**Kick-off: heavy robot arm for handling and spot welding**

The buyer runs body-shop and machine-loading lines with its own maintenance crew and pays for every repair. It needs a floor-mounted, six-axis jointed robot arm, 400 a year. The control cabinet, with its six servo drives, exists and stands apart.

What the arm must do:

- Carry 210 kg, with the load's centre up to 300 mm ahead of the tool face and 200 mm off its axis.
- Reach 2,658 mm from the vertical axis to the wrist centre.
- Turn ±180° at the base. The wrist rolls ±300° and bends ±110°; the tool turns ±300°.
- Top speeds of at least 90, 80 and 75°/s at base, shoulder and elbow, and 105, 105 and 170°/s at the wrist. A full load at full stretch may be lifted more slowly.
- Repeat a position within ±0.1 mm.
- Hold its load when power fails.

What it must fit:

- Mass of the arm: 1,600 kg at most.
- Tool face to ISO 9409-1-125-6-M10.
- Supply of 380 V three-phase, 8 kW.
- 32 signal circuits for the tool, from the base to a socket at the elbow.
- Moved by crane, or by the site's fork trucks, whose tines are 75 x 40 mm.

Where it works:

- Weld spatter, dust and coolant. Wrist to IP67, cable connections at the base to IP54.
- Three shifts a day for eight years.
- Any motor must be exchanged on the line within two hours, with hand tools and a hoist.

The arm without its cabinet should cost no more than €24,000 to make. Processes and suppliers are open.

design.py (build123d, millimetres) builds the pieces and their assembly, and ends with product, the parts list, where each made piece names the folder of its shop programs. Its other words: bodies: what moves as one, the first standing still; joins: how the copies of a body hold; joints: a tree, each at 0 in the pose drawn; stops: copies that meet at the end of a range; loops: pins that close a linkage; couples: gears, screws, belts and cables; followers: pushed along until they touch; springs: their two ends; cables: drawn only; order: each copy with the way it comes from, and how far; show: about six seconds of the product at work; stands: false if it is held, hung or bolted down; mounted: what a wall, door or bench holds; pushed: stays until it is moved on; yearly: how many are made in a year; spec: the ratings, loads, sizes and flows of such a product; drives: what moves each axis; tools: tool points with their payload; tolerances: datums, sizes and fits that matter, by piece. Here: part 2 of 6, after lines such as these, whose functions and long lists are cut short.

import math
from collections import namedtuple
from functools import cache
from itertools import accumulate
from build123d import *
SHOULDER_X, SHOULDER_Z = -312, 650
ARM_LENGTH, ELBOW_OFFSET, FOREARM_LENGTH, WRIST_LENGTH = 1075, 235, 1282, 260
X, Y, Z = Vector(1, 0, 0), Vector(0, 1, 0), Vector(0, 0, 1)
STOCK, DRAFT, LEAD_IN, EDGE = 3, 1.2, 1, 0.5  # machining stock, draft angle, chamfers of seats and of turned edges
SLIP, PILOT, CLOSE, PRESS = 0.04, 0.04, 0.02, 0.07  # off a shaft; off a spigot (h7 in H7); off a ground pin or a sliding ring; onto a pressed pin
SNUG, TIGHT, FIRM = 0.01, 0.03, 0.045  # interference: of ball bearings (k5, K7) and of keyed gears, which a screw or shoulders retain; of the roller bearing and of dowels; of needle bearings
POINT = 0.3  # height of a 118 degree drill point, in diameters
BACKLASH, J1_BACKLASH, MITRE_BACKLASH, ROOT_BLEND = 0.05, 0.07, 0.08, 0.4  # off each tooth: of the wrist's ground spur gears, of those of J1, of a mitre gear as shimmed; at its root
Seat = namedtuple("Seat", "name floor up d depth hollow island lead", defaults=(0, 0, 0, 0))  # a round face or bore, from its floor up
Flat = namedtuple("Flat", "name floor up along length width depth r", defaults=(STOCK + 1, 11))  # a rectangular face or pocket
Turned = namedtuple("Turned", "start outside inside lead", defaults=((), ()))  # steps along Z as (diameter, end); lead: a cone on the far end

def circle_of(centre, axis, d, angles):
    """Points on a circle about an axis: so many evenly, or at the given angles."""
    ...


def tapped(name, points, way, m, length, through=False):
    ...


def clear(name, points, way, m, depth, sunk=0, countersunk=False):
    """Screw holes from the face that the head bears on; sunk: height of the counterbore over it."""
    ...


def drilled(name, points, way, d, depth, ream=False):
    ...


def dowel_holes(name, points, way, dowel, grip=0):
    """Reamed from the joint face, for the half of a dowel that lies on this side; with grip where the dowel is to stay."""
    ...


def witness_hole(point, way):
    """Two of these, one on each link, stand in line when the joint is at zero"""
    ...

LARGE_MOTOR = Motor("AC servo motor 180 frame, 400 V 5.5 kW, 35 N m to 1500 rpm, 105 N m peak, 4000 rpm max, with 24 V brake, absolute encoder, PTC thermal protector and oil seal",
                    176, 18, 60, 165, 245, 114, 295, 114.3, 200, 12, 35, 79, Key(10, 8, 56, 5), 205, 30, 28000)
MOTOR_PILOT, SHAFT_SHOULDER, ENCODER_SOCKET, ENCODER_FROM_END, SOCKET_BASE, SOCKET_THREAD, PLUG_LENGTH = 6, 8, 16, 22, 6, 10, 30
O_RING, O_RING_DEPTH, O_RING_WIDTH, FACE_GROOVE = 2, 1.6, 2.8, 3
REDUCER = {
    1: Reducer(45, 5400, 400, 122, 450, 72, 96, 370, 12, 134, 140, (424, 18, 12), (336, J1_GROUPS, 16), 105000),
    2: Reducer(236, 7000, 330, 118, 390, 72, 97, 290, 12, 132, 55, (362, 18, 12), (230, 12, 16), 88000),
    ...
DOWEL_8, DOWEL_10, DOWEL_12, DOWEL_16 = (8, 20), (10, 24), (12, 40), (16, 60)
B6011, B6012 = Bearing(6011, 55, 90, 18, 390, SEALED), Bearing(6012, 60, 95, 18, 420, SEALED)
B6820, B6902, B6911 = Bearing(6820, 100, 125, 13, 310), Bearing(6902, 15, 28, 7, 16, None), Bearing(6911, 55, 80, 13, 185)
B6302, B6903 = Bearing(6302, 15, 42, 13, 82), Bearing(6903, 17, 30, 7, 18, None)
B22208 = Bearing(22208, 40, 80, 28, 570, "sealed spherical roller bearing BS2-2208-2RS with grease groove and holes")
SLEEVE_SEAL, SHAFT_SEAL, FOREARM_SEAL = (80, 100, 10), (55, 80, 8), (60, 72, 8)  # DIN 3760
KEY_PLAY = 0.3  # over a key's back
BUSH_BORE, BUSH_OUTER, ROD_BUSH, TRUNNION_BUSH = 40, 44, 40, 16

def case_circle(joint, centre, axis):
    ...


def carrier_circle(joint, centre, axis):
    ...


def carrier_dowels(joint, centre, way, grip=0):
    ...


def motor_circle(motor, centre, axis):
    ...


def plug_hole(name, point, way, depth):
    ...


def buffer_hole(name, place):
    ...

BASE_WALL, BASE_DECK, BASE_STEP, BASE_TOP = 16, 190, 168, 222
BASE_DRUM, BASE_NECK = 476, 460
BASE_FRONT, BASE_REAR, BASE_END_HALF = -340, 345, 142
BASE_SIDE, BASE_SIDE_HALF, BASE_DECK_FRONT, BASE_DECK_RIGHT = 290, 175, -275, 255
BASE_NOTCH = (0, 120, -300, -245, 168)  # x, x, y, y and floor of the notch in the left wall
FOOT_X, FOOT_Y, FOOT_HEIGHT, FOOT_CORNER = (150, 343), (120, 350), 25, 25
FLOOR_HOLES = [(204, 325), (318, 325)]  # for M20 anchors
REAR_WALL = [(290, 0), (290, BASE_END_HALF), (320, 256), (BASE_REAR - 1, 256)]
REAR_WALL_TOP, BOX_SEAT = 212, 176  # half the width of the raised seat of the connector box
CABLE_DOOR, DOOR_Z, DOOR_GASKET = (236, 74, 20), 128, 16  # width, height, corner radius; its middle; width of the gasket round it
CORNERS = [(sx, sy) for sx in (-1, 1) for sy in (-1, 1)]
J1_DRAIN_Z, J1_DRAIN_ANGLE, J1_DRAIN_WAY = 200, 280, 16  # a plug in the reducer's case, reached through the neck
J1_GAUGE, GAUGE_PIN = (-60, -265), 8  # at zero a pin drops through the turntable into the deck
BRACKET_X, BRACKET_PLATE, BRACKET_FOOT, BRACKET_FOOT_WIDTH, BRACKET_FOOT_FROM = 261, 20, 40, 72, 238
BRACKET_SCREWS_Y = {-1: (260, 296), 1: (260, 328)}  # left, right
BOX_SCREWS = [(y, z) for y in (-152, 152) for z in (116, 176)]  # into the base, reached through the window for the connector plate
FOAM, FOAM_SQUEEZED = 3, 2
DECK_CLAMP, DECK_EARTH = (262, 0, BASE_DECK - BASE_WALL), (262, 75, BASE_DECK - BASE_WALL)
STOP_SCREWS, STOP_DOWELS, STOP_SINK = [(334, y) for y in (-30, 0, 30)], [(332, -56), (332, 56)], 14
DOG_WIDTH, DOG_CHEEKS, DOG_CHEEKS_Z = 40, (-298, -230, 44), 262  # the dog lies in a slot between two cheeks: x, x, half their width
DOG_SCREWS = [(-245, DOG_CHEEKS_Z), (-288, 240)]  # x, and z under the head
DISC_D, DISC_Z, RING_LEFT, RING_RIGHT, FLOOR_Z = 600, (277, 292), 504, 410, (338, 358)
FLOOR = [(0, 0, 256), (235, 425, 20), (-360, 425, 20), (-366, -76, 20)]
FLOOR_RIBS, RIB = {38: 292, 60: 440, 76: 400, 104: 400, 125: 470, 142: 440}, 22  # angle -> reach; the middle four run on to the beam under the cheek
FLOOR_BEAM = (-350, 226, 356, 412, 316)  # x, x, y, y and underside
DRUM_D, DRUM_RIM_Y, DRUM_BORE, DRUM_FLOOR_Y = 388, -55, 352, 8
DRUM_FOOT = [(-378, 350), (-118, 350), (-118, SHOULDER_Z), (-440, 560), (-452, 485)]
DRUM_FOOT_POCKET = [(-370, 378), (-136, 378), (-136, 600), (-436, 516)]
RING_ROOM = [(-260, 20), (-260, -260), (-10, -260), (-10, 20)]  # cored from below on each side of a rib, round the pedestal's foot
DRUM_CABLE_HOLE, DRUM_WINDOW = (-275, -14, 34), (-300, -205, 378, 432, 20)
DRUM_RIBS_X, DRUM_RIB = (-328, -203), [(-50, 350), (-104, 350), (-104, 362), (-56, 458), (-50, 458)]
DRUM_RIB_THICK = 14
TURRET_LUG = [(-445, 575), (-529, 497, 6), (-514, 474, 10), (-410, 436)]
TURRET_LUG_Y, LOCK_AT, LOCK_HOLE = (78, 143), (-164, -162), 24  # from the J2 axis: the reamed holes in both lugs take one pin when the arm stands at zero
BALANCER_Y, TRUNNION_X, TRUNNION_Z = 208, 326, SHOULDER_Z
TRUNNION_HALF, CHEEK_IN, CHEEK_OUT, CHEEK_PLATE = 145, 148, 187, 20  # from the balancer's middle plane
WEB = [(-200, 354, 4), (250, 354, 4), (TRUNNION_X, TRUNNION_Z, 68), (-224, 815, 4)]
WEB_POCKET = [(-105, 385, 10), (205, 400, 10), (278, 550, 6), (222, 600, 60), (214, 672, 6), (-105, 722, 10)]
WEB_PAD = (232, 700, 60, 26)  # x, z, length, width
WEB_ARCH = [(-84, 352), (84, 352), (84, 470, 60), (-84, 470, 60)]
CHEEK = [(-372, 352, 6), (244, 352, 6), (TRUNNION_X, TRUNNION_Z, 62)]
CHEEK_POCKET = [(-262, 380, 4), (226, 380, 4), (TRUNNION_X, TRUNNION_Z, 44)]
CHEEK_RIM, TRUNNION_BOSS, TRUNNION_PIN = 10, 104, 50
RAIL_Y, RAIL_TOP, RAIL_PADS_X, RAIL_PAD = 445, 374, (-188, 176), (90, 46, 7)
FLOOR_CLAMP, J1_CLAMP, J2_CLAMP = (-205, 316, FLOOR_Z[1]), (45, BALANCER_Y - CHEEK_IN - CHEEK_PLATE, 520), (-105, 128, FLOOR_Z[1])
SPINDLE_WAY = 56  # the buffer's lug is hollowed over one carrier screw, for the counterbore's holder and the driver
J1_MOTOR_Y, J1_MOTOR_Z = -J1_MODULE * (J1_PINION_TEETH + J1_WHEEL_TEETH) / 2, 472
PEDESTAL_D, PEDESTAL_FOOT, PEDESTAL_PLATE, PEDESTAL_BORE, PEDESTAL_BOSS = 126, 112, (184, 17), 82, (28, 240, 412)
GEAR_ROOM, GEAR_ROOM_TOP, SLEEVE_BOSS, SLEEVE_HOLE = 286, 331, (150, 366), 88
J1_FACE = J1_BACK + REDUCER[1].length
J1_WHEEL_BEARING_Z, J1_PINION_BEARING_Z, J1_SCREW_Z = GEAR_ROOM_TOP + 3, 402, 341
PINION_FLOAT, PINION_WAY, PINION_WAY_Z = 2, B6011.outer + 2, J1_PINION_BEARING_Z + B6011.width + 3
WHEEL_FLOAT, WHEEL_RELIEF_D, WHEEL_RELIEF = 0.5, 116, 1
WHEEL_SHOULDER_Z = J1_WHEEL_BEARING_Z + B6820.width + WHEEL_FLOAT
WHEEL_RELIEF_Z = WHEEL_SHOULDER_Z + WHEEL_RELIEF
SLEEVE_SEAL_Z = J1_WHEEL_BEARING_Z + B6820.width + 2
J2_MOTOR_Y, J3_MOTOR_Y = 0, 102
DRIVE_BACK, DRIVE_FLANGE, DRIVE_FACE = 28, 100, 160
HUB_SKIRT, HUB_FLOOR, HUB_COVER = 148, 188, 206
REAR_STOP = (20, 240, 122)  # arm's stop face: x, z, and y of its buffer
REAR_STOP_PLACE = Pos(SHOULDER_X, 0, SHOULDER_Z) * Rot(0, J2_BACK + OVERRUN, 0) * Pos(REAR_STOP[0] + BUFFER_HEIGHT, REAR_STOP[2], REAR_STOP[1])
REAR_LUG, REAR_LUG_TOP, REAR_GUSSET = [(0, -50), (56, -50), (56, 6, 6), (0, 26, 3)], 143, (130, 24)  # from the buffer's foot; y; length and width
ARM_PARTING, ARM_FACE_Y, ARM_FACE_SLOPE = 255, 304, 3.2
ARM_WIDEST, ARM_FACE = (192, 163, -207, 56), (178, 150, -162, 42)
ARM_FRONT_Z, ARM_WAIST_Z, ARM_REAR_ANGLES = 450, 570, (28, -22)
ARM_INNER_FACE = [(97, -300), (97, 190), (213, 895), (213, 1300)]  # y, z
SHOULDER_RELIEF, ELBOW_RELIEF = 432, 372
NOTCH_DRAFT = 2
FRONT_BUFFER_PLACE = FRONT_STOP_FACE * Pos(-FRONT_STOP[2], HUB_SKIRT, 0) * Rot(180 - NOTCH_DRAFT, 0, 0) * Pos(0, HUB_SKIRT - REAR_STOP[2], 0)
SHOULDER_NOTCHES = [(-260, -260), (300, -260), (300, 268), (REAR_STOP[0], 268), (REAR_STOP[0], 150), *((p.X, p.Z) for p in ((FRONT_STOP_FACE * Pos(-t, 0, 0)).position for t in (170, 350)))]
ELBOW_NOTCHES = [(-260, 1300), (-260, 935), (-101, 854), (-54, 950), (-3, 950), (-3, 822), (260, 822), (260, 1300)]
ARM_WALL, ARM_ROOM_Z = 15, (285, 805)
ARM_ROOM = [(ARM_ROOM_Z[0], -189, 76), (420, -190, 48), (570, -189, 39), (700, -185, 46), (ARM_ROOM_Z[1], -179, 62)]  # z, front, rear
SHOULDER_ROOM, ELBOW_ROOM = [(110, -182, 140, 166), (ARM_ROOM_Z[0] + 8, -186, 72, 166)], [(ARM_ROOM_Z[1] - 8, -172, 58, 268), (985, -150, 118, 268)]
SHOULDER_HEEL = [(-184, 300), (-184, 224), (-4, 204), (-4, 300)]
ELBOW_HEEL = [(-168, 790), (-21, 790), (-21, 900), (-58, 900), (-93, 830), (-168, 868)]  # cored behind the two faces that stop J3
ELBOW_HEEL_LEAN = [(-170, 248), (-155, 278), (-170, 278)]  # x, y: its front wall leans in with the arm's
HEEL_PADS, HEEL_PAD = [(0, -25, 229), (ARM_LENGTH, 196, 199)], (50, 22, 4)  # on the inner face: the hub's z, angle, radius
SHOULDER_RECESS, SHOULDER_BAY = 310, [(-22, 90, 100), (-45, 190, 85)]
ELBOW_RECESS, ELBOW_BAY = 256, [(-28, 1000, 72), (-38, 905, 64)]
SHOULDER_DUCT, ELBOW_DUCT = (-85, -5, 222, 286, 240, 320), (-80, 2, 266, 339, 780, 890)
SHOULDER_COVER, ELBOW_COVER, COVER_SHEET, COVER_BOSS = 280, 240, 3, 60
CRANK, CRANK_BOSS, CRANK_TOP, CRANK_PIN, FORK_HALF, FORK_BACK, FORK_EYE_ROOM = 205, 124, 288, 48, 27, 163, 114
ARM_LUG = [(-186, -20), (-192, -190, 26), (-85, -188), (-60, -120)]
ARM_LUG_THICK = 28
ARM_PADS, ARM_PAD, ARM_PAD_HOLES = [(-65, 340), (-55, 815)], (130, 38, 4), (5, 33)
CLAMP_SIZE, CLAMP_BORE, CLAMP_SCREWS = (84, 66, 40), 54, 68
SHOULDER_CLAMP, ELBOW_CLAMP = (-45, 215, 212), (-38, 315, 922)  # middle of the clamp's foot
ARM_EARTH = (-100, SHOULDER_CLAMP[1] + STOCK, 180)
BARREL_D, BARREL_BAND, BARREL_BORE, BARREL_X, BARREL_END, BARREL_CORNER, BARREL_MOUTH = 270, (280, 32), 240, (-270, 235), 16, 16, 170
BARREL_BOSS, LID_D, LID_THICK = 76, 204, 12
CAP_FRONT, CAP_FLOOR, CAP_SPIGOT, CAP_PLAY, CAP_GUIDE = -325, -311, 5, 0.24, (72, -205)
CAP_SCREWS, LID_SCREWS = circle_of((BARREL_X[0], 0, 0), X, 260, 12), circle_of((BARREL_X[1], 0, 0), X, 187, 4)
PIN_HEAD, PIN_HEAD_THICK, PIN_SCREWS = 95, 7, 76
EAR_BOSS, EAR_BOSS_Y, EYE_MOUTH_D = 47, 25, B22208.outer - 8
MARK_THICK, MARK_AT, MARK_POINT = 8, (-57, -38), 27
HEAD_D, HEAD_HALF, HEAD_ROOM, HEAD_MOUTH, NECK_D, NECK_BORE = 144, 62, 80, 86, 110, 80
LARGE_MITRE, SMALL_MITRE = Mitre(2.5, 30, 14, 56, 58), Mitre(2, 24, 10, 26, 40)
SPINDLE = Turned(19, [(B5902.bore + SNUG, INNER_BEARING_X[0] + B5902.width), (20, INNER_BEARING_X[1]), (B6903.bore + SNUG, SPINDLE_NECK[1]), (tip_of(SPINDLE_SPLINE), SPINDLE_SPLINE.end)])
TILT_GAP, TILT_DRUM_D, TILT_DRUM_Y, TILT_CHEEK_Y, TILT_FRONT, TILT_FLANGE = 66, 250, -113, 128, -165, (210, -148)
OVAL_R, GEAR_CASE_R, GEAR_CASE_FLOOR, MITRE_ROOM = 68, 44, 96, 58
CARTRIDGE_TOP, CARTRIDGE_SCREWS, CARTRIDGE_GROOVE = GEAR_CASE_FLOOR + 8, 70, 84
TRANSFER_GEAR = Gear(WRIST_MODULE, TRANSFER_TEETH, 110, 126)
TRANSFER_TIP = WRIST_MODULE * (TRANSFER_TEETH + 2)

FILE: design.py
CROSS_SHAFT = Turned(SPINDLE.start, [(B6302.bore + SNUG, SMALL_MITRE.back + B6302.width), (20, CARTRIDGE_TOP - B6302.width), (B6302.bore + SNUG, TRANSFER_GEAR.end - 0.5)])
TRANSFER = Turned(CARTRIDGE_TOP, [(19, CARTRIDGE_TOP + 1.5), (28, TRANSFER_GEAR.start), (TRANSFER_TIP, TRANSFER_GEAR.end)], [(B6302.bore, TRANSFER_GEAR.end)])
TRANSFER_KEY_AT = 114.5
IDLER = Turned(TRANSFER_GEAR.start, [(TRANSFER_TIP, TRANSFER_GEAR.end)], [(B6902.outer - SNUG, TRANSFER_GEAR.start + B6902.width), (24, TRANSFER_GEAR.end - B6902.width), (B6902.outer - SNUG, TRANSFER_GEAR.end)])
IDLER_SHANK = 20
IDLER_PIN = Turned(GEAR_CASE_FLOOR - 18, [(IDLER_SHANK + PRESS / 2, GEAR_CASE_FLOOR), (28, TRANSFER_GEAR.start - 1.5), (19, TRANSFER_GEAR.start), (B6902.bore + SNUG, TRANSFER_GEAR.end + 0.1)])
TRUNNION_BEARING_Y = HEAD_HALF - SHAFT_SEAL[2] - B6911.width
J5_BACK, J6_BACK = TILT_DRUM_Y - REDUCER[5].flange_to, -TILT_FRONT - REDUCER[6].flange_from
ROUND_COVER = Turned(-13, [(192, 0), (REDUCER[5].carrier - SLIP, 7)])
ROUND_COVER_SCREWS = circle_of((0, 0, 0), Z, 176, [60 * k for k in range(6)])
ROUND_COVER_PLUG = (0, -60)
# Tool face to ISO 9409-1-125-6-M10: outside 160 h8, centring bore 80 H7, six M10 and a 10 H7 dowel hole on the 125 circle
J6_FACE = J6_BACK + REDUCER[6].length
TOOL_FLANGE = Turned(J6_FACE - 4, [(160, WRIST_LENGTH)], [(REDUCER[6].carrier, J6_FACE), (40, WRIST_LENGTH - 10), (80, WRIST_LENGTH)])
TOOL_CIRCLE = 125

# ------------------------------------------------------------------ sketches and features
UP = (Align.CENTER, Align.CENTER, Align.MIN)
CUT = Mode.SUBTRACT


def outline(corners):
    """A polygon through (u, v) or (u, v, corner radius)."""
    clockwise = sum(a[0] * b[1] - a[1] * b[0] for a, b in zip(corners, [*corners[1:], corners[0]])) < 0
    with BuildSketch() as sketch:
        with BuildLine():
            Polyline([c[:2] for c in corners][::-1 if clockwise else 1], close=True)
        make_face()
        for u, v, r in (c for c in corners if len(c) == 3):
            fillet(sketch.vertices().sort_by_distance((u, v, 0))[0], r)
    return sketch.sketch


def belt(circles):
    """The outline drawn taut round circles (u, v, radius), given anticlockwise."""
    spans = []
    for (u0, v0, r0), (u1, v1, r1) in zip(circles, circles[1:] + circles[:1]):
        spans.append(math.atan2(v1 - v0, u1 - u0) - math.acos((r0 - r1) / math.hypot(u1 - u0, v1 - v0)))
    rim = lambda c, a: (c[0] + c[2] * math.cos(a), c[1] + c[2] * math.sin(a))
    with BuildSketch() as sketch:
        with BuildLine():
            for k, circle in enumerate(circles):
                came, leaves = spans[k - 1], spans[k]
                ThreePointArc(rim(circle, came), rim(circle, came + (leaves - came) % math.tau / 2), rim(circle, leaves))
                Line(rim(circle, leaves), rim(circles[(k + 1) % len(circles)], leaves))
        make_face()
    return sketch.sketch


def rectangle(u0, u1, v0, v1, r=0):
    return outline([(u, v, r) if r else (u, v) for u, v in ((u0, v0), (u1, v0), (u1, v1), (u0, v1))])


def centred(u, v, length, width, r=0):
    return rectangle(u - length / 2, u + length / 2, v - width / 2, v + width / 2, r)


def stadium(u, v, length, width):
    return belt([(u - (length - width) / 2, v, width / 2), (u + (length - width) / 2, v, width / 2)])


def disc(u, v, d):
    with BuildSketch() as sketch:
        with Locations((u, v)):
            Circle(d / 2)
    return sketch.sketch


def clear_of(corners, u, v, d, r):
    """A polygon less a circle, with all its corners rounded."""
    with BuildSketch() as sketch:
        add(outline(corners))
        add(disc(u, v, d), mode=CUT)
        fillet(sketch.vertices(), r)
    return sketch.sketch


def prism(sketch, axis, start, end, edge=0, taper=0):
    """A sketch drawn out along an axis, its rims rounded by edge. Across Y it is read as (x, z), across X as (y, z)."""
    plane = Plane.XY.offset(start) if axis.Z else Plane.XZ.offset(-start) if axis.Y else Plane.YZ.offset(start)
    with BuildPart() as part:
        extrude(sketch, abs(end - start), dir=Z, taper=taper)
        if edge:
            ends = part.faces().sort_by(Axis.Z)
            fillet(ends[0].edges() + ends[-1].edges(), edge)
    solid = part.part.solid()
    return (solid if plane.z_dir.dot(axis) * (end - start) > 0 else solid.mirror(Plane.XY)).moved(plane.location)


def spun(section, axis=Z):
    """A section of (radius, station) revolved about an axis through the origin."""
    with BuildPart() as part:
        revolve(Plane.XZ * section, Axis.Z)
    return part.part.moved(Location(Plane((0, 0, 0), z_dir=axis))) if axis != Z else part.part


def round_bar(at, way, d, length):
    return Solid.make_cylinder(d / 2, length, Plane(at, z_dir=way))


def contour(start, steps, bore=False):
    """(radius, z) along one side of a turned piece, with a chamfer on each edge that stands out."""
    sign, points = -1 if bore else 1, []
    for k, (d, end) in enumerate(steps):
        r, begin = d / 2, steps[k - 1][1] if k else start
        before, after = (sign * (d - steps[n][0]) / 2 if 0 <= n < len(steps) else 9 for n in (k - 1, k + 1))
        if bore and d < 15:  # a screw's hole in a web keeps its edges
            before = after = 0
        points += [(r - sign * EDGE, begin), (r, begin + EDGE)] if before > 2 * EDGE - 0.1 else [(r, begin)]
        points += [(r, end - EDGE), (r - sign * EDGE, end)] if after > 2 * EDGE - 0.1 else [(r, end)]
    return points


def outer_contour(turned):
    points = contour(turned.start, turned.outside)
    if turned.lead:
        (d, end), (depth, length) = turned.outside[-1], turned.lead
        points[-2:] = [(d / 2, end - length), (d / 2 - depth, end)]
    return points


def section(turned):
    inside = contour(turned.start, turned.inside, bore=True) if turned.inside else [(0, turned.start), (0, turned.outside[-1][1])]
    return outline(outer_contour(turned) + inside[::-1])


def drill(*groups):
    """Sinks holes into the part that is being built; each starts over the stock of its face."""
    for h in groups:
        top, r = -(h.sunk or 0) - STOCK * (not h.cone), h.d / 2
        mouth = [(h.head / 2, top), (h.head / 2, 0), (r, 0)] if h.head else [(h.cone / 2, 0), (r, h.cone / 2 - r)] if h.cone else [(r, top)]
        if h.thread:
            mouth = [(h.thread / 2, top), (h.thread / 2, h.length), (r, h.length)]
        tool = spun(outline([(0, top), *mouth, (r, h.depth), (0, h.depth + POINT * h.d)]))
        add([tool.moved(Location(Plane(p, z_dir=h.way))) for p in h.points], mode=CUT)


def mill(*cuts):
    """Cuts seats and flats into the part that is being built."""
    for c in cuts:
        if isinstance(c, Flat):
            shape = stadium(0, 0, c.length, c.width) if 2 * c.r == c.width else centred(0, 0, c.length, c.width, c.r)
            add(prism(shape, Z, 0, c.depth).moved(Location(Plane(c.floor, x_dir=c.along, z_dir=c.up))), mode=CUT)
            continue
        r, top = c.d / 2, c.depth + STOCK + 1
        wall = [(r, c.depth - c.lead), (r + c.lead, c.depth), (r, c.depth), (r, top)] if c.lead else [(r, top)]
        add(spun(outline([(c.island / 2, 0), (r, 0), *wall, (c.island / 2, top)])).moved(Location(Plane(c.floor, z_dir=c.up))), mode=CUT)


def core(*seats):
    """Leaves the pilots and bores hollow in the casting that is being built, with stock and draft."""
    for c in seats:
        if isinstance(c, Seat) and c.lead:
            r, height = c.d / 2 - STOCK, c.depth + STOCK + 1
            lean = min(2, height * math.tan(math.radians(2)))
            add(spun(outline([(0, STOCK), (r - lean, STOCK), (r, height), (0, height)])).moved(Location(Plane(c.floor, z_dir=c.up))), mode=CUT)


def involute(gear, addendum=1.05):
    """Outline of a 20 degree spur gear or spline with a tooth on +X."""
    m, z, alpha = gear.module, gear.teeth, math.radians(20)
    pitch, inv = m * z / 2, lambda a: math.tan(a) - a
    base, tip, root = pitch * math.cos(alpha), pitch + addendum * m, pitch - 1.25 * m
    half = lambda r: (math.pi * m / 2 - gear.backlash) / (2 * pitch) + inv(alpha) - inv(math.acos(min(1, base / r)))
    blend = min(ROOT_BLEND, 0.3 * m)
    low = max(base, root + blend)
    flank = [(root, half(low) + min(blend, 0.2 * m) / root), *((r, half(r)) for r in (low, (low + tip) / 2, tip))]
    edges = []
    for k in range(z):
        at = lambda r, a: (r * math.cos(a + math.tau * k / z), r * math.sin(a + math.tau * k / z), 0)
        for side in (-1, 1):
            edges += [Edge.make_line(*(at(r, side * a) for r, a in flank[:2])), Edge.make_three_point_arc(*(at(r, side * a) for r, a in flank[1:]))]
        edges += [Edge.make_three_point_arc(at(tip, -half(tip)), at(tip, 0), at(tip, half(tip))),
                  Edge.make_three_point_arc(at(*flank[0]), at(root, math.pi / z), at(root, math.tau / z - flank[0][1]))]
    return Wire(edges)


def hob(gear):
    """Cuts the tooth gaps into the part that is being built."""
    gaps = Face(Wire.make_circle(gear.module * (gear.teeth + 4) / 2), [involute(gear)])
    extrude(Pos(0, 0, gear.start - 0.1) * gaps, gear.end - gear.start + 0.2, dir=Z, mode=CUT, clean=False)


def socket_outline(gear):
    """The tooth spaces of a spline's socket: full thickness, and clear of the shaft's tips."""
    return involute(gear._replace(backlash=0), addendum=1.25)


def spline_socket(gear, start, end):
    """Slots a spline's tooth spaces into the bore of the part that is being built."""
    extrude(Pos(0, 0, start) * Face(socket_outline(gear)), end - start, dir=Z, mode=CUT, clean=False)


def groove(root, start, end):
    """Turns a groove, down to that diameter, in the part that is being built."""
    add(spun(rectangle(root / 2, root / 2 + 5, start, end)), mode=CUT)


def face_groove(d, place):
    """Sinks a groove for an O-ring into the face whose outward normal is the Z of place."""
    add(spun(rectangle((d - FACE_GROOVE) / 2, (d + FACE_GROOVE) / 2, -O_RING_DEPTH, 1)).moved(place), mode=CUT)


def key_place(key, d, at):
    """Where a key lies on a shaft along Z: on its +X side, its length along the shaft."""
    return Location(Plane((d / 2 - key.sunk, 0, at), x_dir=Z, z_dir=X))


def key_seat(key, d, at):
    add(prism(stadium(0, 0, key.length, key.width), Z, 0, 2 * key.height).moved(key_place(key, d, at)), mode=CUT)


def keyway_top(key, d):
    return d / 2 - key.sunk + key.height + KEY_PLAY


def keyway(key, d, start, end):
    add(prism(rectangle(0, keyway_top(key, d), -key.width / 2, key.width / 2), Z, start, end), mode=CUT)


def along(origin, axis, turn=0):
    """Places a piece that is drawn along Z; turn is about that axis."""
    return Location(Plane(origin, x_dir=Y if abs(axis.X) else X, z_dir=axis)) * Rot(0, 0, turn)

# ------------------------------------------------------------------ base
BASE_CUTS = [
    Flat("underside", (0, 0, 0), -Z, X, 2 * (BASE_REAR + STOCK) + 14, 2 * FOOT_Y[1] + 14),
    Seat("reducer face", (0, 0, BASE_TOP), Z, BASE_NECK + 8, hollow=380),
    Seat("reducer pilot", (0, 0, BASE_DECK - 22), Z, REDUCER[1].body, BASE_TOP - BASE_DECK + 22, hollow=380, lead=LEAD_IN),
    *(Flat("anchor pad", (sx * 266, sy * 333, FOOT_HEIGHT), Z, X, 170, 62) for sx, sy in CORNERS),
    *(Flat("bracket pad", (sx * BRACKET_X, sy * 276, FOOT_HEIGHT), Z, Y, 88, BRACKET_FOOT_WIDTH + 8) for sx, sy in CORNERS),
    Flat("stop pad", (325, 0, REAR_WALL_TOP), Z, Y, 2 * REAR_WALL[-1][1] + 32, 92),
    Flat("seat of the box", (BASE_REAR, 0, REAR_WALL_TOP / 2), X, Y, 2 * BOX_SEAT + 8, REAR_WALL_TOP + 8),
    Flat("gasket seat", (BASE_REAR - FOAM_SQUEEZED, 0, DOOR_Z), X, Y, *(size + 2 * DOOR_GASKET for size in CABLE_DOOR[:2]), FOAM_SQUEEZED + 1),
]
BRACKET_SCREW_POINTS = [(sx * BRACKET_X, sy * y, FOOT_HEIGHT) for sx, sy in CORNERS for y in BRACKET_SCREWS_Y[sy]]
STOP_DOWEL_HOLES = dowel_holes("stop dowels", [(x, y, REAR_WALL_TOP) for x, y in STOP_DOWELS], -Z, DOWEL_12, TIGHT)
BASE_HOLES = [
    clear("anchor holes", [(sx * x, sy * y, FOOT_HEIGHT) for sx, sy in CORNERS for x, y in FLOOR_HOLES], -Z, 20, FOOT_HEIGHT + STOCK),
    tapped("bracket screws", BRACKET_SCREW_POINTS, -Z, 16, FOOT_HEIGHT, through=True),
    tapped("reducer screws", case_circle(1, (0, 0, BASE_TOP), Z), -Z, 12, 24),
    tapped("harness clamp", [DECK_CLAMP], Z, 8, 10)._replace(depth=12),
    tapped("earth", [DECK_EARTH], Z, 6, 10),
    tapped("stop screws", [(x, y, REAR_WALL_TOP) for x, y in STOP_SCREWS], -Z, 12, 24),
    tapped("box screws", [(BASE_REAR, y, z) for y, z in BOX_SCREWS], -X, 8, 18),
    drilled("way to the J1 drain", circle_of((0, 0, J1_DRAIN_Z), Z, BASE_NECK, [J1_DRAIN_ANGLE]), -X.rotate(Axis.Z, J1_DRAIN_ANGLE), J1_DRAIN_WAY, (BASE_NECK - REDUCER[1].body) / 2 + 1),
    drilled("J1 gauge", [(*J1_GAUGE, BASE_DECK)], -Z, GAUGE_PIN, 10, ream=True),
]


def base_room(inset, floor):
    """The cross-shaped body of the base, smaller by inset all round, as solids from floor upward."""
    return [
        prism(disc(0, 0, BASE_DRUM - 2 * inset), Z, floor, BASE_DECK - inset, taper=DRAFT),
        prism(rectangle(BASE_FRONT + inset, 0, inset - BASE_END_HALF, BASE_END_HALF - inset, 14), Z, floor, BASE_STEP - inset, taper=DRAFT),
        prism(rectangle(BASE_DECK_FRONT + inset, BASE_REAR - inset, inset - BASE_END_HALF + 2, BASE_END_HALF - inset - 2, 14), Z, floor, BASE_DECK - inset, taper=DRAFT),
        prism(rectangle(inset - BASE_SIDE_HALF, BASE_SIDE_HALF - inset, 0, BASE_SIDE - inset, 14), Z, floor, BASE_STEP - inset, taper=DRAFT),
        prism(rectangle(inset - BASE_SIDE_HALF + 2, BASE_SIDE_HALF - inset - 2, inset - BASE_SIDE, BASE_DECK_RIGHT - inset, 14), Z, floor, BASE_DECK - inset, taper=DRAFT),
    ]


@cache
def base_body():
    with BuildPart() as body:
        add(base_room(0, -STOCK))
        add(prism(rectangle(*BASE_NOTCH[:4], 8), Z, BASE_NOTCH[4], BASE_TOP, taper=-2), mode=CUT)
        add(prism(disc(0, 0, BASE_NECK), Z, BASE_STEP, BASE_TOP + STOCK, taper=DRAFT))
        for sx, sy in CORNERS:
            add(prism(rectangle(*sorted(sx * x for x in FOOT_X), *sorted(sy * y for y in FOOT_Y), FOOT_CORNER), Z, -STOCK, FOOT_HEIGHT + STOCK, taper=2))
        add(prism(outline(REAR_WALL[1:] + [(x, -y) for x, y in REAR_WALL[:0:-1]]), Z, -STOCK, REAR_WALL_TOP + STOCK, taper=DRAFT))
        add(prism(rectangle(BASE_REAR - 30, BASE_REAR + STOCK, -BOX_SEAT, BOX_SEAT), Z, -STOCK, REAR_WALL_TOP + STOCK))
    return body.part


@cache
def base_hollow(reach=0):
    """The room under the deck, the reducer's bore and the cable door; reach lengthens it out of the casting."""
    with BuildPart() as hollow:
        add(base_room(BASE_WALL, -STOCK - 1))
        add(prism(rectangle(BASE_NOTCH[0] - BASE_WALL, BASE_NOTCH[1] + BASE_WALL, BASE_NOTCH[2], BASE_NOTCH[3] + BASE_WALL), Z, BASE_NOTCH[4] - BASE_WALL, BASE_TOP), mode=CUT)
        add(prism(disc(0, 0, REDUCER[1].body - 2 * STOCK), Z, -STOCK - 1 - reach, BASE_TOP + STOCK + 1 + reach))
        add(prism(centred(0, DOOR_Z, *CABLE_DOOR), X, BASE_REAR - 40, BASE_REAR + 12))
    return hollow.part


def make_base():
    with BuildPart() as base:
        add(base_body())
        add(base_hollow(), mode=CUT)
        mill(*BASE_CUTS)
        drill(*BASE_HOLES, STOP_DOWEL_HOLES)
    return base.part


# ------------------------------------------------------------------ turret
def drive_cuts(joint, x, y, z):
    """Seats for the motor, lip seal and reducer of J2 or J3; the motor's flange lies at y."""
    r = REDUCER[joint]
    return [
        Flat("motor face", (x, y, z), -Y, X, LARGE_MOTOR.square + 6, LARGE_MOTOR.square + 6),
        Seat("motor pilot", (x, y + MOTOR_PILOT + 1, z), -Y, LARGE_MOTOR.pilot, MOTOR_PILOT + 1, hollow=50, lead=LEAD_IN),
        Seat("reducer face", (x, y + DRIVE_FLANGE, z), Y, r.flange + 8, 45, hollow=r.body - 20),
        Seat("reducer pilot", (x, y + DRIVE_BACK - 0.5, z), Y, r.body, DRIVE_FLANGE - DRIVE_BACK + 0.5, hollow=50, lead=LEAD_IN),
        Seat("seal seat", (x, y + DRIVE_BACK - 1 - SHAFT_SEAL[2], z), Y, SHAFT_SEAL[1], SHAFT_SEAL[2] + 0.5, hollow=50, lead=LEAD_IN),
    ]


def drive_holes(joint, x, y, z):
    return [
        tapped("motor screws", motor_circle(LARGE_MOTOR, (x, y, z), Y), Y, LARGE_MOTOR.screw, 17)._replace(depth=21),
        tapped("reducer screws", case_circle(joint, (x, y + DRIVE_FLANGE, z), Y), -Y, 12, 24),
    ]


DRIVE_HOLE = 64
TRUNNION_FACES = [(BALANCER_Y + side * CHEEK_OUT, side) for side in (-1, 1)]
TURRET_CUTS = [
    Seat("carrier pilot", (0, 0, J1_FACE), -Z, REDUCER[1].carrier, J1_FACE - DISC_Z[0], hollow=GEAR_ROOM - 10, lead=LEAD_IN),
    Seat("wheel bearing", (0, 0, WHEEL_SHOULDER_Z), -Z, B6820.outer + CLOSE, WHEEL_SHOULDER_Z - GEAR_ROOM_TOP, hollow=80, lead=LEAD_IN),
    Seat("relief for its inner ring", (0, 0, WHEEL_RELIEF_Z), -Z, WHEEL_RELIEF_D, WHEEL_RELIEF, hollow=80),
    Seat("sleeve seal", (0, 0, SLEEVE_SEAL_Z + SLEEVE_SEAL[2]), -Z, SLEEVE_SEAL[1], SLEEVE_SEAL_Z + SLEEVE_SEAL[2] - WHEEL_RELIEF_Z, hollow=80, lead=LEAD_IN),
    Flat("dog cheeks", (sum(DOG_CHEEKS[:2]) / 2, 0, DOG_CHEEKS_Z), -Z, X, DOG_CHEEKS[1] - DOG_CHEEKS[0] + 8, 2 * DOG_CHEEKS[2] + 8),
    Flat("dog slot", (sum(DOG_CHEEKS[:2]) / 2, 0, DISC_Z[0]), -Z, X, 104, DOG_WIDTH + SLIP, DISC_Z[0] - DOG_CHEEKS_Z + 1),
    Flat("J1 motor face", (0, J1_MOTOR_Y, J1_MOTOR_Z), Z, X, PEDESTAL_PLATE[0] + 16, PEDESTAL_PLATE[0] + 16),
    Seat("J1 motor pilot", (0, J1_MOTOR_Y, J1_MOTOR_Z - MOTOR_PILOT - 1), Z, LARGE_MOTOR.pilot, MOTOR_PILOT + 1, hollow=76, lead=LEAD_IN),
    Seat("way to the pinion bearing", (0, J1_MOTOR_Y, PINION_WAY_Z), Z, PINION_WAY, J1_MOTOR_Z - MOTOR_PILOT - 1 - PINION_WAY_Z, hollow=76, lead=LEAD_IN),
    Seat("pinion bearing", (0, J1_MOTOR_Y, J1_PINION_BEARING_Z - PINION_FLOAT), Z, B6011.outer + CLOSE, PINION_WAY_Z - J1_PINION_BEARING_Z + PINION_FLOAT, hollow=76, lead=EDGE),
    *drive_cuts(2, SHOULDER_X, J2_MOTOR_Y, SHOULDER_Z),
    *(Seat("trunnion face", (TRUNNION_X, y, TRUNNION_Z), Y * side, PIN_HEAD + 4, 12, hollow=40) for y, side in TRUNNION_FACES),
    *(Seat("trunnion bore", (TRUNNION_X, BALANCER_Y + side * (CHEEK_IN - 4), TRUNNION_Z), Y * side, TRUNNION_PIN, CHEEK_OUT - CHEEK_IN + 4, hollow=40, lead=LEAD_IN) for side in (-1, 1)),
]
J1_CARRIER_SCREWS = clear("carrier screws", carrier_circle(1, (0, 0, J1_SCREW_Z), Z), -Z, 16, J1_SCREW_Z - J1_FACE + STOCK, sunk=FLOOR_Z[1] - J1_SCREW_Z)
TURRET_PLUGS = [plug_hole("J1 grease plug", (0, -PEDESTAL_BOSS[1], 386), Y, 40), plug_hole("J2 grease plug", (SHOULDER_X - 78, J2_MOTOR_Y - STOCK, SHOULDER_Z - 112), Y, 34),
                plug_hole("J1 vent plug", (105, -45, FLOOR_Z[1]), -Z, 28), plug_hole("J2 vent plug", (SHOULDER_X, DRUM_FLOOR_Y, SHOULDER_Z + 112), Y, 22)]  # vents
REAR_BUFFER_PLACE = REAR_STOP_PLACE * Rot(0, -90, 0)
J1_DOWEL_HOLES = carrier_dowels(1, (0, 0, J1_FACE), Z, TIGHT)
TURRET_HOLES = [
    J1_CARRIER_SCREWS, J1_DOWEL_HOLES,
    tapped("J1 motor screws", motor_circle(LARGE_MOTOR, (0, J1_MOTOR_Y, J1_MOTOR_Z), Z), -Z, LARGE_MOTOR.screw, PEDESTAL_PLATE[1], through=True),
    *drive_holes(2, SHOULDER_X, J2_MOTOR_Y, SHOULDER_Z),
    tapped("dog screws", [(x, 0, DISC_Z[0]) for x, _ in DOG_SCREWS], Z, 10, DISC_Z[1] - DISC_Z[0], through=True),
    drilled("transport lock and J2 gauge", [(SHOULDER_X + LOCK_AT[0], TURRET_LUG_Y[1], SHOULDER_Z + LOCK_AT[1])], -Y, LOCK_HOLE, TURRET_LUG_Y[1] - TURRET_LUG_Y[0] + 1, ream=True),
    drilled("J1 gauge", [(*J1_GAUGE, DISC_Z[1])], -Z, GAUGE_PIN, DISC_Z[1] - DISC_Z[0] + 1, ream=True),
    *(tapped("pin screws", circle_of((TRUNNION_X, y, TRUNNION_Z), Y, PIN_SCREWS, 4), -Y * side, 6, 15) for y, side in TRUNNION_FACES),
    tapped("equipment pads", [(x + dx, RAIL_Y + RAIL_PAD[2], FLOOR_Z[1] + 2) for x in RAIL_PADS_X for dx in (-24, 24)], -Y, 12, 18),
    tapped("pad on the web", [(WEB_PAD[0] + dx, BALANCER_Y - CHEEK_OUT - STOCK - 4, WEB_PAD[1]) for dx in (-17, 17)], Y, 8, 12),
    tapped("harness clamps", [FLOOR_CLAMP, J2_CLAMP], -Z, 8, 10),
    tapped("clamp for the J1 leads", [J1_CLAMP], Y, 8, 10),
    buffer_hole("buffer", REAR_BUFFER_PLACE),
    *TURRET_PLUGS,
]


def ring_room():
    with BuildPart() as room:
        with BuildSketch(Plane.XY.offset(DISC_Z[0] - 10)) as plan:
            add(outline(RING_ROOM))
            add(disc(0, 0, RING_LEFT - 28), mode=Mode.INTERSECT)
            add(disc(0, 0, REDUCER[1].carrier + 22), mode=CUT)
            add(disc(0, J1_MOTOR_Y, PEDESTAL_FOOT), mode=CUT)
            fillet(plan.vertices(), 8)
            mirror(about=Plane.YZ)
        extrude(amount=FLOOR_Z[0] - DISC_Z[0] + 10)
        add(prism(centred(-DISC_D / 2, 0, DISC_D, 2 * DOG_CHEEKS[2] + 8), Z, 0, DISC_Z[1] + 8), mode=CUT)  # bridge for the stop dog
    return room.part

@cache
def turret_casting():
    left, right = BALANCER_Y - CHEEK_IN, BALANCER_Y + CHEEK_IN
    with BuildPart() as turret:
        # turntable
        add(prism(disc(0, 0, DISC_D), Z, *DISC_Z, edge=3))
        add(prism(rectangle(*DOG_CHEEKS[:2], -DOG_CHEEKS[2], DOG_CHEEKS[2], 6), Z, DOG_CHEEKS_Z - STOCK, DISC_Z[0] + 5))
        add(prism(disc(0, 0, RING_RIGHT), Z, DISC_Z[1] - 1, FLOOR_Z[0] + 1))
        add(prism(disc(0, 0, RING_LEFT), Z, DISC_Z[1] - 1, FLOOR_Z[0] + 1) & prism(rectangle(-DISC_D, DISC_D, -DISC_D, 40), Z, 0, FLOOR_Z[1]))
        for angle, reach in FLOOR_RIBS.items():
            rim = DISC_D / 2 - 8
            rib = [(RING_RIGHT / 2 - 10, DISC_Z[1] - 1), (rim, DISC_Z[1] - 1), *[(reach, FLOOR_BEAM[4] + 1)] * (reach > rim), (reach, FLOOR_Z[0] + 1), (RING_RIGHT / 2 - 10, FLOOR_Z[0] + 1)]
            add(prism(outline(rib), Y, -RIB / 2, RIB / 2).rotate(Axis.Z, angle))
        add(prism(rectangle(*FLOOR_BEAM[:4], 10), Z, FLOOR_BEAM[4], FLOOR_Z[0] + 1))
        add(prism(belt(FLOOR), Z, *FLOOR_Z, edge=3))
        # shoulder drum on its ribbed foot
        add(prism(disc(SHOULDER_X, SHOULDER_Z, DRUM_D), Y, DRUM_RIM_Y, DRIVE_FLANGE + STOCK, edge=2))
        add(prism(outline(DRUM_FOOT), Y, DRUM_RIM_Y + 3, DRIVE_FLANGE - 3))
        add([prism(clear_of(DRUM_FOOT_POCKET, SHOULDER_X, SHOULDER_Z, DRUM_D + 4, 8), Y, DRUM_RIM_Y + 22, DRIVE_FLANGE - 18), prism(rectangle(*DRUM_WINDOW), Y, 0, DRIVE_FLANGE)], mode=CUT)
        for x in DRUM_RIBS_X:
            add(prism(outline(DRUM_RIB), X, x - DRUM_RIB_THICK / 2, x + DRUM_RIB_THICK / 2))
        add(prism(outline(TURRET_LUG), Y, *TURRET_LUG_Y))
        # web and cheek that carry the balancer
        add(prism(belt(WEB), Y, BALANCER_Y - CHEEK_OUT - STOCK, left, edge=3))
        add(prism(outline(WEB_POCKET), Y, 0, left - CHEEK_PLATE), mode=CUT)
        add(prism(outline(WEB_ARCH), Y, 0, left + 1) & prism(rectangle(-DISC_D, DISC_D, -DISC_D, DISC_D), Z, FLOOR_Z[1], SHOULDER_Z), mode=CUT)
        add(prism(stadium(*WEB_PAD), Y, BALANCER_Y - CHEEK_OUT - STOCK - 4, left - 10))
        add(prism(belt(CHEEK), Y, right, BALANCER_Y + CHEEK_OUT + CHEEK_RIM, edge=3))
        add(prism(belt(CHEEK_POCKET), Y, right + CHEEK_PLATE, RAIL_Y), mode=CUT)
        add(prism(disc(TRUNNION_X, TRUNNION_Z, TRUNNION_BOSS), Y, right + 1, BALANCER_Y + CHEEK_OUT + STOCK))
        add(prism(outline([(-340, FLOOR_Z[1] - 2), (240, FLOOR_Z[1] - 2), (240, RAIL_TOP), (-305, RAIL_TOP)]), Y, right + 5, RAIL_Y - 4))
        for x in RAIL_PADS_X:
            add(prism(centred(x, FLOOR_Z[1] + 2, *RAIL_PAD[:2], 5), Y, RAIL_Y - 30, RAIL_Y + RAIL_PAD[2]))
        thick, web = REAR_LUG[1][0], left - REAR_STOP[2]
        add(prism(outline(REAR_LUG), Y, web - 10, REAR_LUG_TOP - REAR_STOP[2]).moved(REAR_STOP_PLACE))
        add(prism(outline([(thick - 1, web - 10), (REAR_GUSSET[0], web - 10), (REAR_GUSSET[0], web), (thick - 1, 0)]), Z, -REAR_GUSSET[1], 0).moved(REAR_STOP_PLACE))
        add(round_bar(J1_CARRIER_SCREWS.points[2] + Z * 2 * J1_CARRIER_SCREWS.sunk, Z, SPINDLE_WAY, SHOULDER_Z), mode=CUT)
        # pedestal of the J1 motor
        add(prism(disc(0, J1_MOTOR_Y, PEDESTAL_D), Z, FLOOR_Z[1] - 1, J1_MOTOR_Z - 5))
        add(prism(centred(0, J1_MOTOR_Y, PEDESTAL_PLATE[0], PEDESTAL_PLATE[0], 14), Z, J1_MOTOR_Z - PEDESTAL_PLATE[1], J1_MOTOR_Z + STOCK))
        add(prism(rectangle(-PEDESTAL_BOSS[0] / 2, PEDESTAL_BOSS[0] / 2, -PEDESTAL_BOSS[1], J1_MOTOR_Y, 3), Z, FLOOR_Z[1] - 1, PEDESTAL_BOSS[2]))
        add(prism(disc(0, 0, SLEEVE_BOSS[0]), Z, FLOOR_Z[1] - 1, SLEEVE_BOSS[1]))
        # motor well, gear room and cored bores
        add(prism(disc(SHOULDER_X, SHOULDER_Z, DRUM_BORE), Y, DRUM_RIM_Y - 20, DRUM_FLOOR_Y, edge=6), mode=CUT)
        add(prism(centred(SHOULDER_X, SHOULDER_Z, LARGE_MOTOR.square + 4, LARGE_MOTOR.square + 4, 14), Y, J2_MOTOR_Y - STOCK, DRUM_FLOOR_Y + 1))
        add(prism(centred(*(TURRET_PLUGS[1].points[0].X, TURRET_PLUGS[1].points[0].Z + 6), 30, 46, 5), Y, J2_MOTOR_Y - STOCK, DRUM_FLOOR_Y + 1))
        add(prism(disc(SHOULDER_X, SHOULDER_Z, REDUCER[2].flange + 2), Y, DRIVE_FLANGE + STOCK, DRIVE_FACE), mode=CUT)
        add(prism(disc(*DRUM_CABLE_HOLE), Z, DRUM_WINDOW[3], SHOULDER_Z - DRUM_BORE / 2 + 30), mode=CUT)
        add(round_bar((SHOULDER_X, DRUM_RIM_Y, SHOULDER_Z), Y, DRIVE_HOLE, DRIVE_FLANGE), mode=CUT)
        add(ring_room(), mode=CUT)
        add(prism(disc(0, 0, GEAR_ROOM), Z, DISC_Z[0] - 10, GEAR_ROOM_TOP, edge=3), mode=CUT)
        add(prism(disc(0, 0, SLEEVE_HOLE), Z, DISC_Z[0], SLEEVE_BOSS[1] + 1), mode=CUT)
        add(prism(disc(0, J1_MOTOR_Y, PEDESTAL_BORE), Z, DISC_Z[1], J1_MOTOR_Z), mode=CUT)
        add(round_bar((TRUNNION_X, 0, TRUNNION_Z), Y, TRUNNION_PIN - 2 * STOCK, RAIL_Y), mode=CUT)
        core(*(c for c in TURRET_CUTS if c.name != "trunnion bore"))
    return turret.part


def make_turret():
    with BuildPart() as turret:
        add(turret_casting())
        mill(*TURRET_CUTS)
        drill(*TURRET_HOLES)
    return turret.part


# ------------------------------------------------------------------ lower arm
def arm_face_y(z):
    return ARM_FACE_Y + z * math.tan(math.radians(ARM_FACE_SLOPE))


def arm_inner_y(z):
    (y0, z0), (y1, z1) = ARM_INNER_FACE[1:3]
    return y0 + (y1 - y0) * (z - z0) / (z1 - z0)


def arm_outline(shoulder, elbow, front, rear):
    """Two hubs, a bowed front edge and a hollow rear edge."""
    low, high = (math.radians(a) for a in ARM_REAR_ANGLES)
    rear_low, rear_high = (shoulder * math.cos(low), shoulder * math.sin(low)), (elbow * math.cos(high), ARM_LENGTH + elbow * math.sin(high))
    with BuildSketch() as sketch:
        with BuildLine():
            ThreePointArc((-shoulder, 0), (0, -shoulder), rear_low)
            ThreePointArc(rear_low, (rear, ARM_WAIST_Z), rear_high)
            ThreePointArc(rear_high, (0, ARM_LENGTH + elbow), (-elbow, ARM_LENGTH))
            ThreePointArc((-elbow, ARM_LENGTH), (front, ARM_FRONT_Z), (-shoulder, 0))
        make_face()
    return sketch.sketch


def hub_cuts(joint, z, y, cover):
    """Pilot for the reducer's carrier, floor for its screws, and ledge for the cover; the motor's flange lies at y."""
    r = REDUCER[joint]
    return [
        Seat("carrier pilot", (0, y + DRIVE_FACE, z), -Y, r.carrier, DRIVE_FACE - HUB_SKIRT, lead=LEAD_IN),
        Seat("cover ledge", (0, y + HUB_COVER, z), Y, cover + 2, hollow=r.carrier_screws[0] + 20),
        Seat("cover boss", (0, y + HUB_COVER, z), Y, COVER_BOSS + 6),
        Seat("screw floor", (0, y + HUB_FLOOR, z), Y, r.carrier_screws[0] + 34, HUB_COVER - HUB_FLOOR, island=r.carrier_screws[0] - 46),
    ]


HUBS = {2: (0, J2_MOTOR_Y, SHOULDER_COVER), 3: (ARM_LENGTH, J3_MOTOR_Y, ELBOW_COVER)}
ARM_CUTS = [
    *(cut for joint, hub in HUBS.items() for cut in hub_cuts(joint, *hub)),
    *(Flat("clamp pad", at, Y, X, CLAMP_SIZE[0] + 12, CLAMP_SIZE[2] + 10) for at in (SHOULDER_CLAMP, ELBOW_CLAMP)),
    Seat("crank face", (CRANK, CRANK_TOP, 0), Y, CRANK_BOSS + 4, 24),
    Seat("outer ear", (CRANK, BALANCER_Y + FORK_HALF - 2, 0), Y, CRANK_PIN, CRANK_TOP - BALANCER_Y - FORK_HALF + 2, lead=LEAD_IN),
    Seat("boss of the inner ear", (CRANK, BALANCER_Y - EAR_BOSS_Y, 0), Y, EAR_BOSS + 0.5, hollow=B22208.bore - 4),
    Seat("inner ear", (CRANK, HUB_SKIRT - 1, 0), Y, B22208.bore, BALANCER_Y - EAR_BOSS_Y + 1 - HUB_SKIRT),
]
HUB_SCREWS = {j: clear("carrier screws", carrier_circle(j, (0, y + HUB_FLOOR, z), Y), -Y, 16, HUB_FLOOR - DRIVE_FACE + STOCK) for j, (z, y, _) in HUBS.items()}
COVER_SCREW_THREADS = tapped("cover screws", [(0, y + HUB_COVER, z) for z, y, _ in HUBS.values()], -Y, 16, 23)
J3_MARK_WAY = Vector(MARK_AT[0], 0, MARK_AT[1] + ELBOW_OFFSET - MARK_POINT).normalized()  # where the elbow's pointer stands at zero
ARM_HOLES = [
    *HUB_SCREWS.values(),
    COVER_SCREW_THREADS,
    tapped("earth", [ARM_EARTH], -Y, 6, 10),
    tapped("clamp screws", [(x + side * CLAMP_SCREWS / 2, y, z) for x, y, z in (SHOULDER_CLAMP, ELBOW_CLAMP) for side in (-1, 1)], -Y, 6, 10),
    drilled("transport lock and J2 gauge", [(LOCK_AT[0], HUB_SKIRT + ARM_LUG_THICK, LOCK_AT[1])], -Y, LOCK_HOLE, ARM_LUG_THICK + 1, ream=True),
    tapped("pin screws", circle_of((CRANK, CRANK_TOP, 0), Y, PIN_SCREWS, 4), -Y, 6, 15),
    buffer_hole("buffer", FRONT_BUFFER_PLACE),
    witness_hole(Vector(0, ARM_PARTING, ARM_LENGTH) + J3_MARK_WAY * ARM_WIDEST[1], -J3_MARK_WAY),
    tapped("equipment pads", [(x + dx, arm_face_y(z) + ARM_PAD[2], z) for x, z in ARM_PADS for dx in ARM_PAD_HOLES], -Y, 8, 10),
]


@cache
def arm_body():
    lean = (ARM_PARTING - ARM_INNER_FACE[0][0] + 5) * math.tan(math.radians(DRAFT))
    shoulder, elbow, front, rear = ARM_WIDEST
    face = Pos(0, ARM_FACE_Y, 0) * Rot(-ARM_FACE_SLOPE, 0, 0) * Plane.XZ.location
    with BuildPart() as arm:
        loft([Plane.XZ.offset(5 - ARM_INNER_FACE[0][0]) * arm_outline(shoulder - lean, elbow - lean, front + lean, rear - lean),
              Plane.XZ.offset(-ARM_PARTING) * arm_outline(*ARM_WIDEST), face * arm_outline(*ARM_FACE)], ruled=True)
        add(prism(outline(ARM_INNER_FACE + [(0, ARM_INNER_FACE[-1][1]), (0, ARM_INNER_FACE[0][1])]), X, -400, 400), mode=CUT)
        # reliefs round the two reducers; their notches stop J2 and J3 both ways
        for (z, y, _), relief, notches in zip(HUBS.values(), (SHOULDER_RELIEF, ELBOW_RELIEF), (SHOULDER_NOTCHES, ELBOW_NOTCHES)):
            add(prism(disc(0, z, relief), Y, y + HUB_SKIRT, y + HUB_SKIRT - 70, taper=-NOTCH_DRAFT), mode=CUT)
            add(prism(outline(notches), Y, y + HUB_SKIRT, y + HUB_SKIRT - 70, taper=-NOTCH_DRAFT), mode=CUT)
        for end in (HUB_SKIRT, CRANK_TOP + STOCK):
            add(prism(disc(CRANK, 0, CRANK_BOSS), Y, ARM_PARTING, end, taper=DRAFT))
        add(prism(outline(ARM_LUG), Y, HUB_SKIRT, HUB_SKIRT + ARM_LUG_THICK))
        for x, z in ARM_PADS:
            add(prism(stadium(x, z, *ARM_PAD[:2]), Y, arm_face_y(z) - 5, arm_face_y(z) + ARM_PAD[2], taper=5))
        for z, angle, radius in HEEL_PADS:
            place = Pos(0, 0, z) * Rot(0, angle, 0)
            face = arm_inner_y((place * Pos(0, 0, radius)).position.Z)
            add(prism(centred(0, radius, *HEEL_PAD[:2], 3), Y, face + 8, face - HEEL_PAD[2], taper=5).moved(place))
        core(*(c for c in ARM_CUTS if c.name == "carrier pilot"))
    return arm.part


def hub_room(sections, z, recess, bay, floor):
    with BuildPart() as room:
        loft([Plane.XY.offset(at) * outline([(front, inner, 8), (rear, inner, 8), (rear - 10, arm_face_y(at) - ARM_WALL - 1, 8), (front + 28, arm_face_y(at) - ARM_WALL - 1, 8)]
                                            + [(front, ARM_PARTING - 6)] * (inner < ARM_PARTING)) for at, front, rear, inner in sections])
        add(prism(disc(0, z, recess + 2 * ARM_WALL), Y, 0, RAIL_Y), mode=CUT)
        add(prism(belt([(u, v, r + ARM_WALL - 3) for u, v, r in bay]), Y, floor - ARM_WALL - 3, RAIL_Y), mode=CUT)
    return room.part


def elbow_heel_room():
    with BuildPart() as room:
        add(prism(clear_of(ELBOW_HEEL, 0, ARM_LENGTH, ELBOW_RELIEF + 2 * ARM_WALL, 8), Y, ARM_INNER_FACE[0][0], ELBOW_HEEL_LEAN[1][1] - 2))
        add(prism(outline(ELBOW_HEEL_LEAN), Z, 0, ARM_LENGTH), mode=CUT)
        add(prism(outline([(y + ARM_WALL + 1, z) for y, z in ARM_INNER_FACE] + [(0, ARM_INNER_FACE[-1][1]), (0, ARM_INNER_FACE[0][1])]), X, -400, 400), mode=CUT)
    return room.part


@cache
def arm_hollow():
    """Both hub recesses and the cable way between them."""
    top = arm_face_y(ARM_LENGTH) + 40
    with BuildPart() as hollow:
        rooms = []
        for z, front, rear in ARM_ROOM:
            inner, outer = arm_inner_y(z) + ARM_WALL, arm_face_y(z) - ARM_WALL
            rooms.append(Plane.XY.offset(z) * outline([(front + 2, inner, 14), (rear, inner, 14), (rear, ARM_PARTING + 2), (rear - 10, outer, 14), (front + 34, outer, 14), (front, ARM_PARTING - 4)]))
        loft(rooms)
        add([hub_room(SHOULDER_ROOM, 0, SHOULDER_RECESS, SHOULDER_BAY, SHOULDER_CLAMP[1]), hub_room(ELBOW_ROOM, ARM_LENGTH, ELBOW_RECESS, ELBOW_BAY, ELBOW_CLAMP[1])])
        add(prism(clear_of(SHOULDER_HEEL, 0, 0, SHOULDER_RELIEF + 2 * ARM_WALL, 8), Y, arm_inner_y(SHOULDER_HEEL[0][1]) + ARM_WALL + 1, SHOULDER_ROOM[0][3] + 20))
        add(elbow_heel_room())
        for duct in (SHOULDER_DUCT, ELBOW_DUCT):
            add(prism(rectangle(*duct[:4], 16), Z, *duct[4:]))
        for (joint, (z, y, _)), recess, bay, clamp in zip(HUBS.items(), (SHOULDER_RECESS, ELBOW_RECESS), (SHOULDER_BAY, ELBOW_BAY), (SHOULDER_CLAMP, ELBOW_CLAMP)):
            add(prism(disc(0, z, recess - 6), Y, y + HUB_COVER + STOCK, top, taper=-1.5))
            add(prism(belt(bay), Y, clamp[1] + STOCK, top))
            well = REDUCER[joint].carrier_screws[0] + 34 - 2 * STOCK
            add(spun(outline([(COVER_BOSS / 2, HUB_FLOOR + STOCK, 4), (well / 2, HUB_FLOOR + STOCK), (well / 2, HUB_COVER + 9), (COVER_BOSS / 2 - 1, HUB_COVER + 9)]), Y).moved(Pos(0, y, z)))
        add(prism(disc(CRANK, 0, CRANK_BOSS), Y, BALANCER_Y + FORK_HALF, CRANK_TOP + STOCK), mode=CUT)
    return hollow.part


@cache
def fork_slot(reach=0):
    with BuildPart() as slot:
        add(prism(rectangle(FORK_BACK, CRANK + CRANK_BOSS / 2 + 5 + reach, -130, 130), Y, BALANCER_Y - FORK_HALF, BALANCER_Y + FORK_HALF))
        add(prism(disc(CRANK, 0, FORK_EYE_ROOM), Y, BALANCER_Y - FORK_HALF, BALANCER_Y + FORK_HALF))
        add(prism(disc(CRANK, 0, EAR_BOSS), Y, BALANCER_Y - FORK_HALF, BALANCER_Y - EAR_BOSS_Y + STOCK), mode=CUT)
    return slot.part


def make_lower_arm():
    with BuildPart() as arm:
        add(arm_body())
        add([arm_hollow(), fork_slot()], mode=CUT)
        mill(*ARM_CUTS)
        drill(*ARM_HOLES)
    return arm.part


# ------------------------------------------------------------------ balancer castings
BARREL_CUTS = [
    Seat("cap face", (BARREL_X[0], 0, 0), -X, BARREL_BAND[0] + 8, hollow=BARREL_BORE - 10),
    Seat("cap pilot", (BARREL_X[0] + CAP_SPIGOT + 1, 0, 0), -X, BARREL_BORE + 6, CAP_SPIGOT + 1, hollow=BARREL_BORE - 10, lead=LEAD_IN),
    Seat("lid face", (BARREL_X[1], 0, 0), X, BARREL_D, hollow=BARREL_MOUTH - 10),
    *(Seat("trunnion face", (0, side * TRUNNION_HALF, 0), Y * side, BARREL_BOSS + 8) for side in (-1, 1)),
    *(Seat("bush seat", (0, side * (TRUNNION_HALF - TRUNNION_BUSH), 0), Y * side, BUSH_OUTER, TRUNNION_BUSH, lead=EDGE) for side in (-1, 1)),
]
BARREL_HOLES = [tapped("cap screws", CAP_SCREWS, X, 8, 18), tapped("lid screws", LID_SCREWS, -X, 6, 10)]


@cache
def barrel_casting():
    front, rear = BARREL_X[0] - STOCK, BARREL_X[1] + STOCK
    with BuildPart() as barrel:
        add(spun(outline([(BARREL_BORE / 2, front), (BARREL_BAND[0] / 2, front), (BARREL_BAND[0] / 2, front + BARREL_BAND[1]), (BARREL_D / 2, front + BARREL_BAND[1] + 12),
                          (BARREL_D / 2, rear, BARREL_CORNER), (BARREL_MOUTH / 2, rear), (BARREL_MOUTH / 2, BARREL_X[1] - BARREL_END), (BARREL_BORE / 2, BARREL_X[1] - BARREL_END, 10)]), X))
        for side in (-1, 1):
            add(prism(disc(0, 0, BARREL_BOSS), Y, side * (BARREL_BORE / 2 + 1), side * (TRUNNION_HALF + STOCK), taper=2))
    return barrel.part


def make_barrel():
    with BuildPart() as barrel:
        add(barrel_casting())
        mill(*BARREL_CUTS)
        drill(*BARREL_HOLES)
    return barrel.part
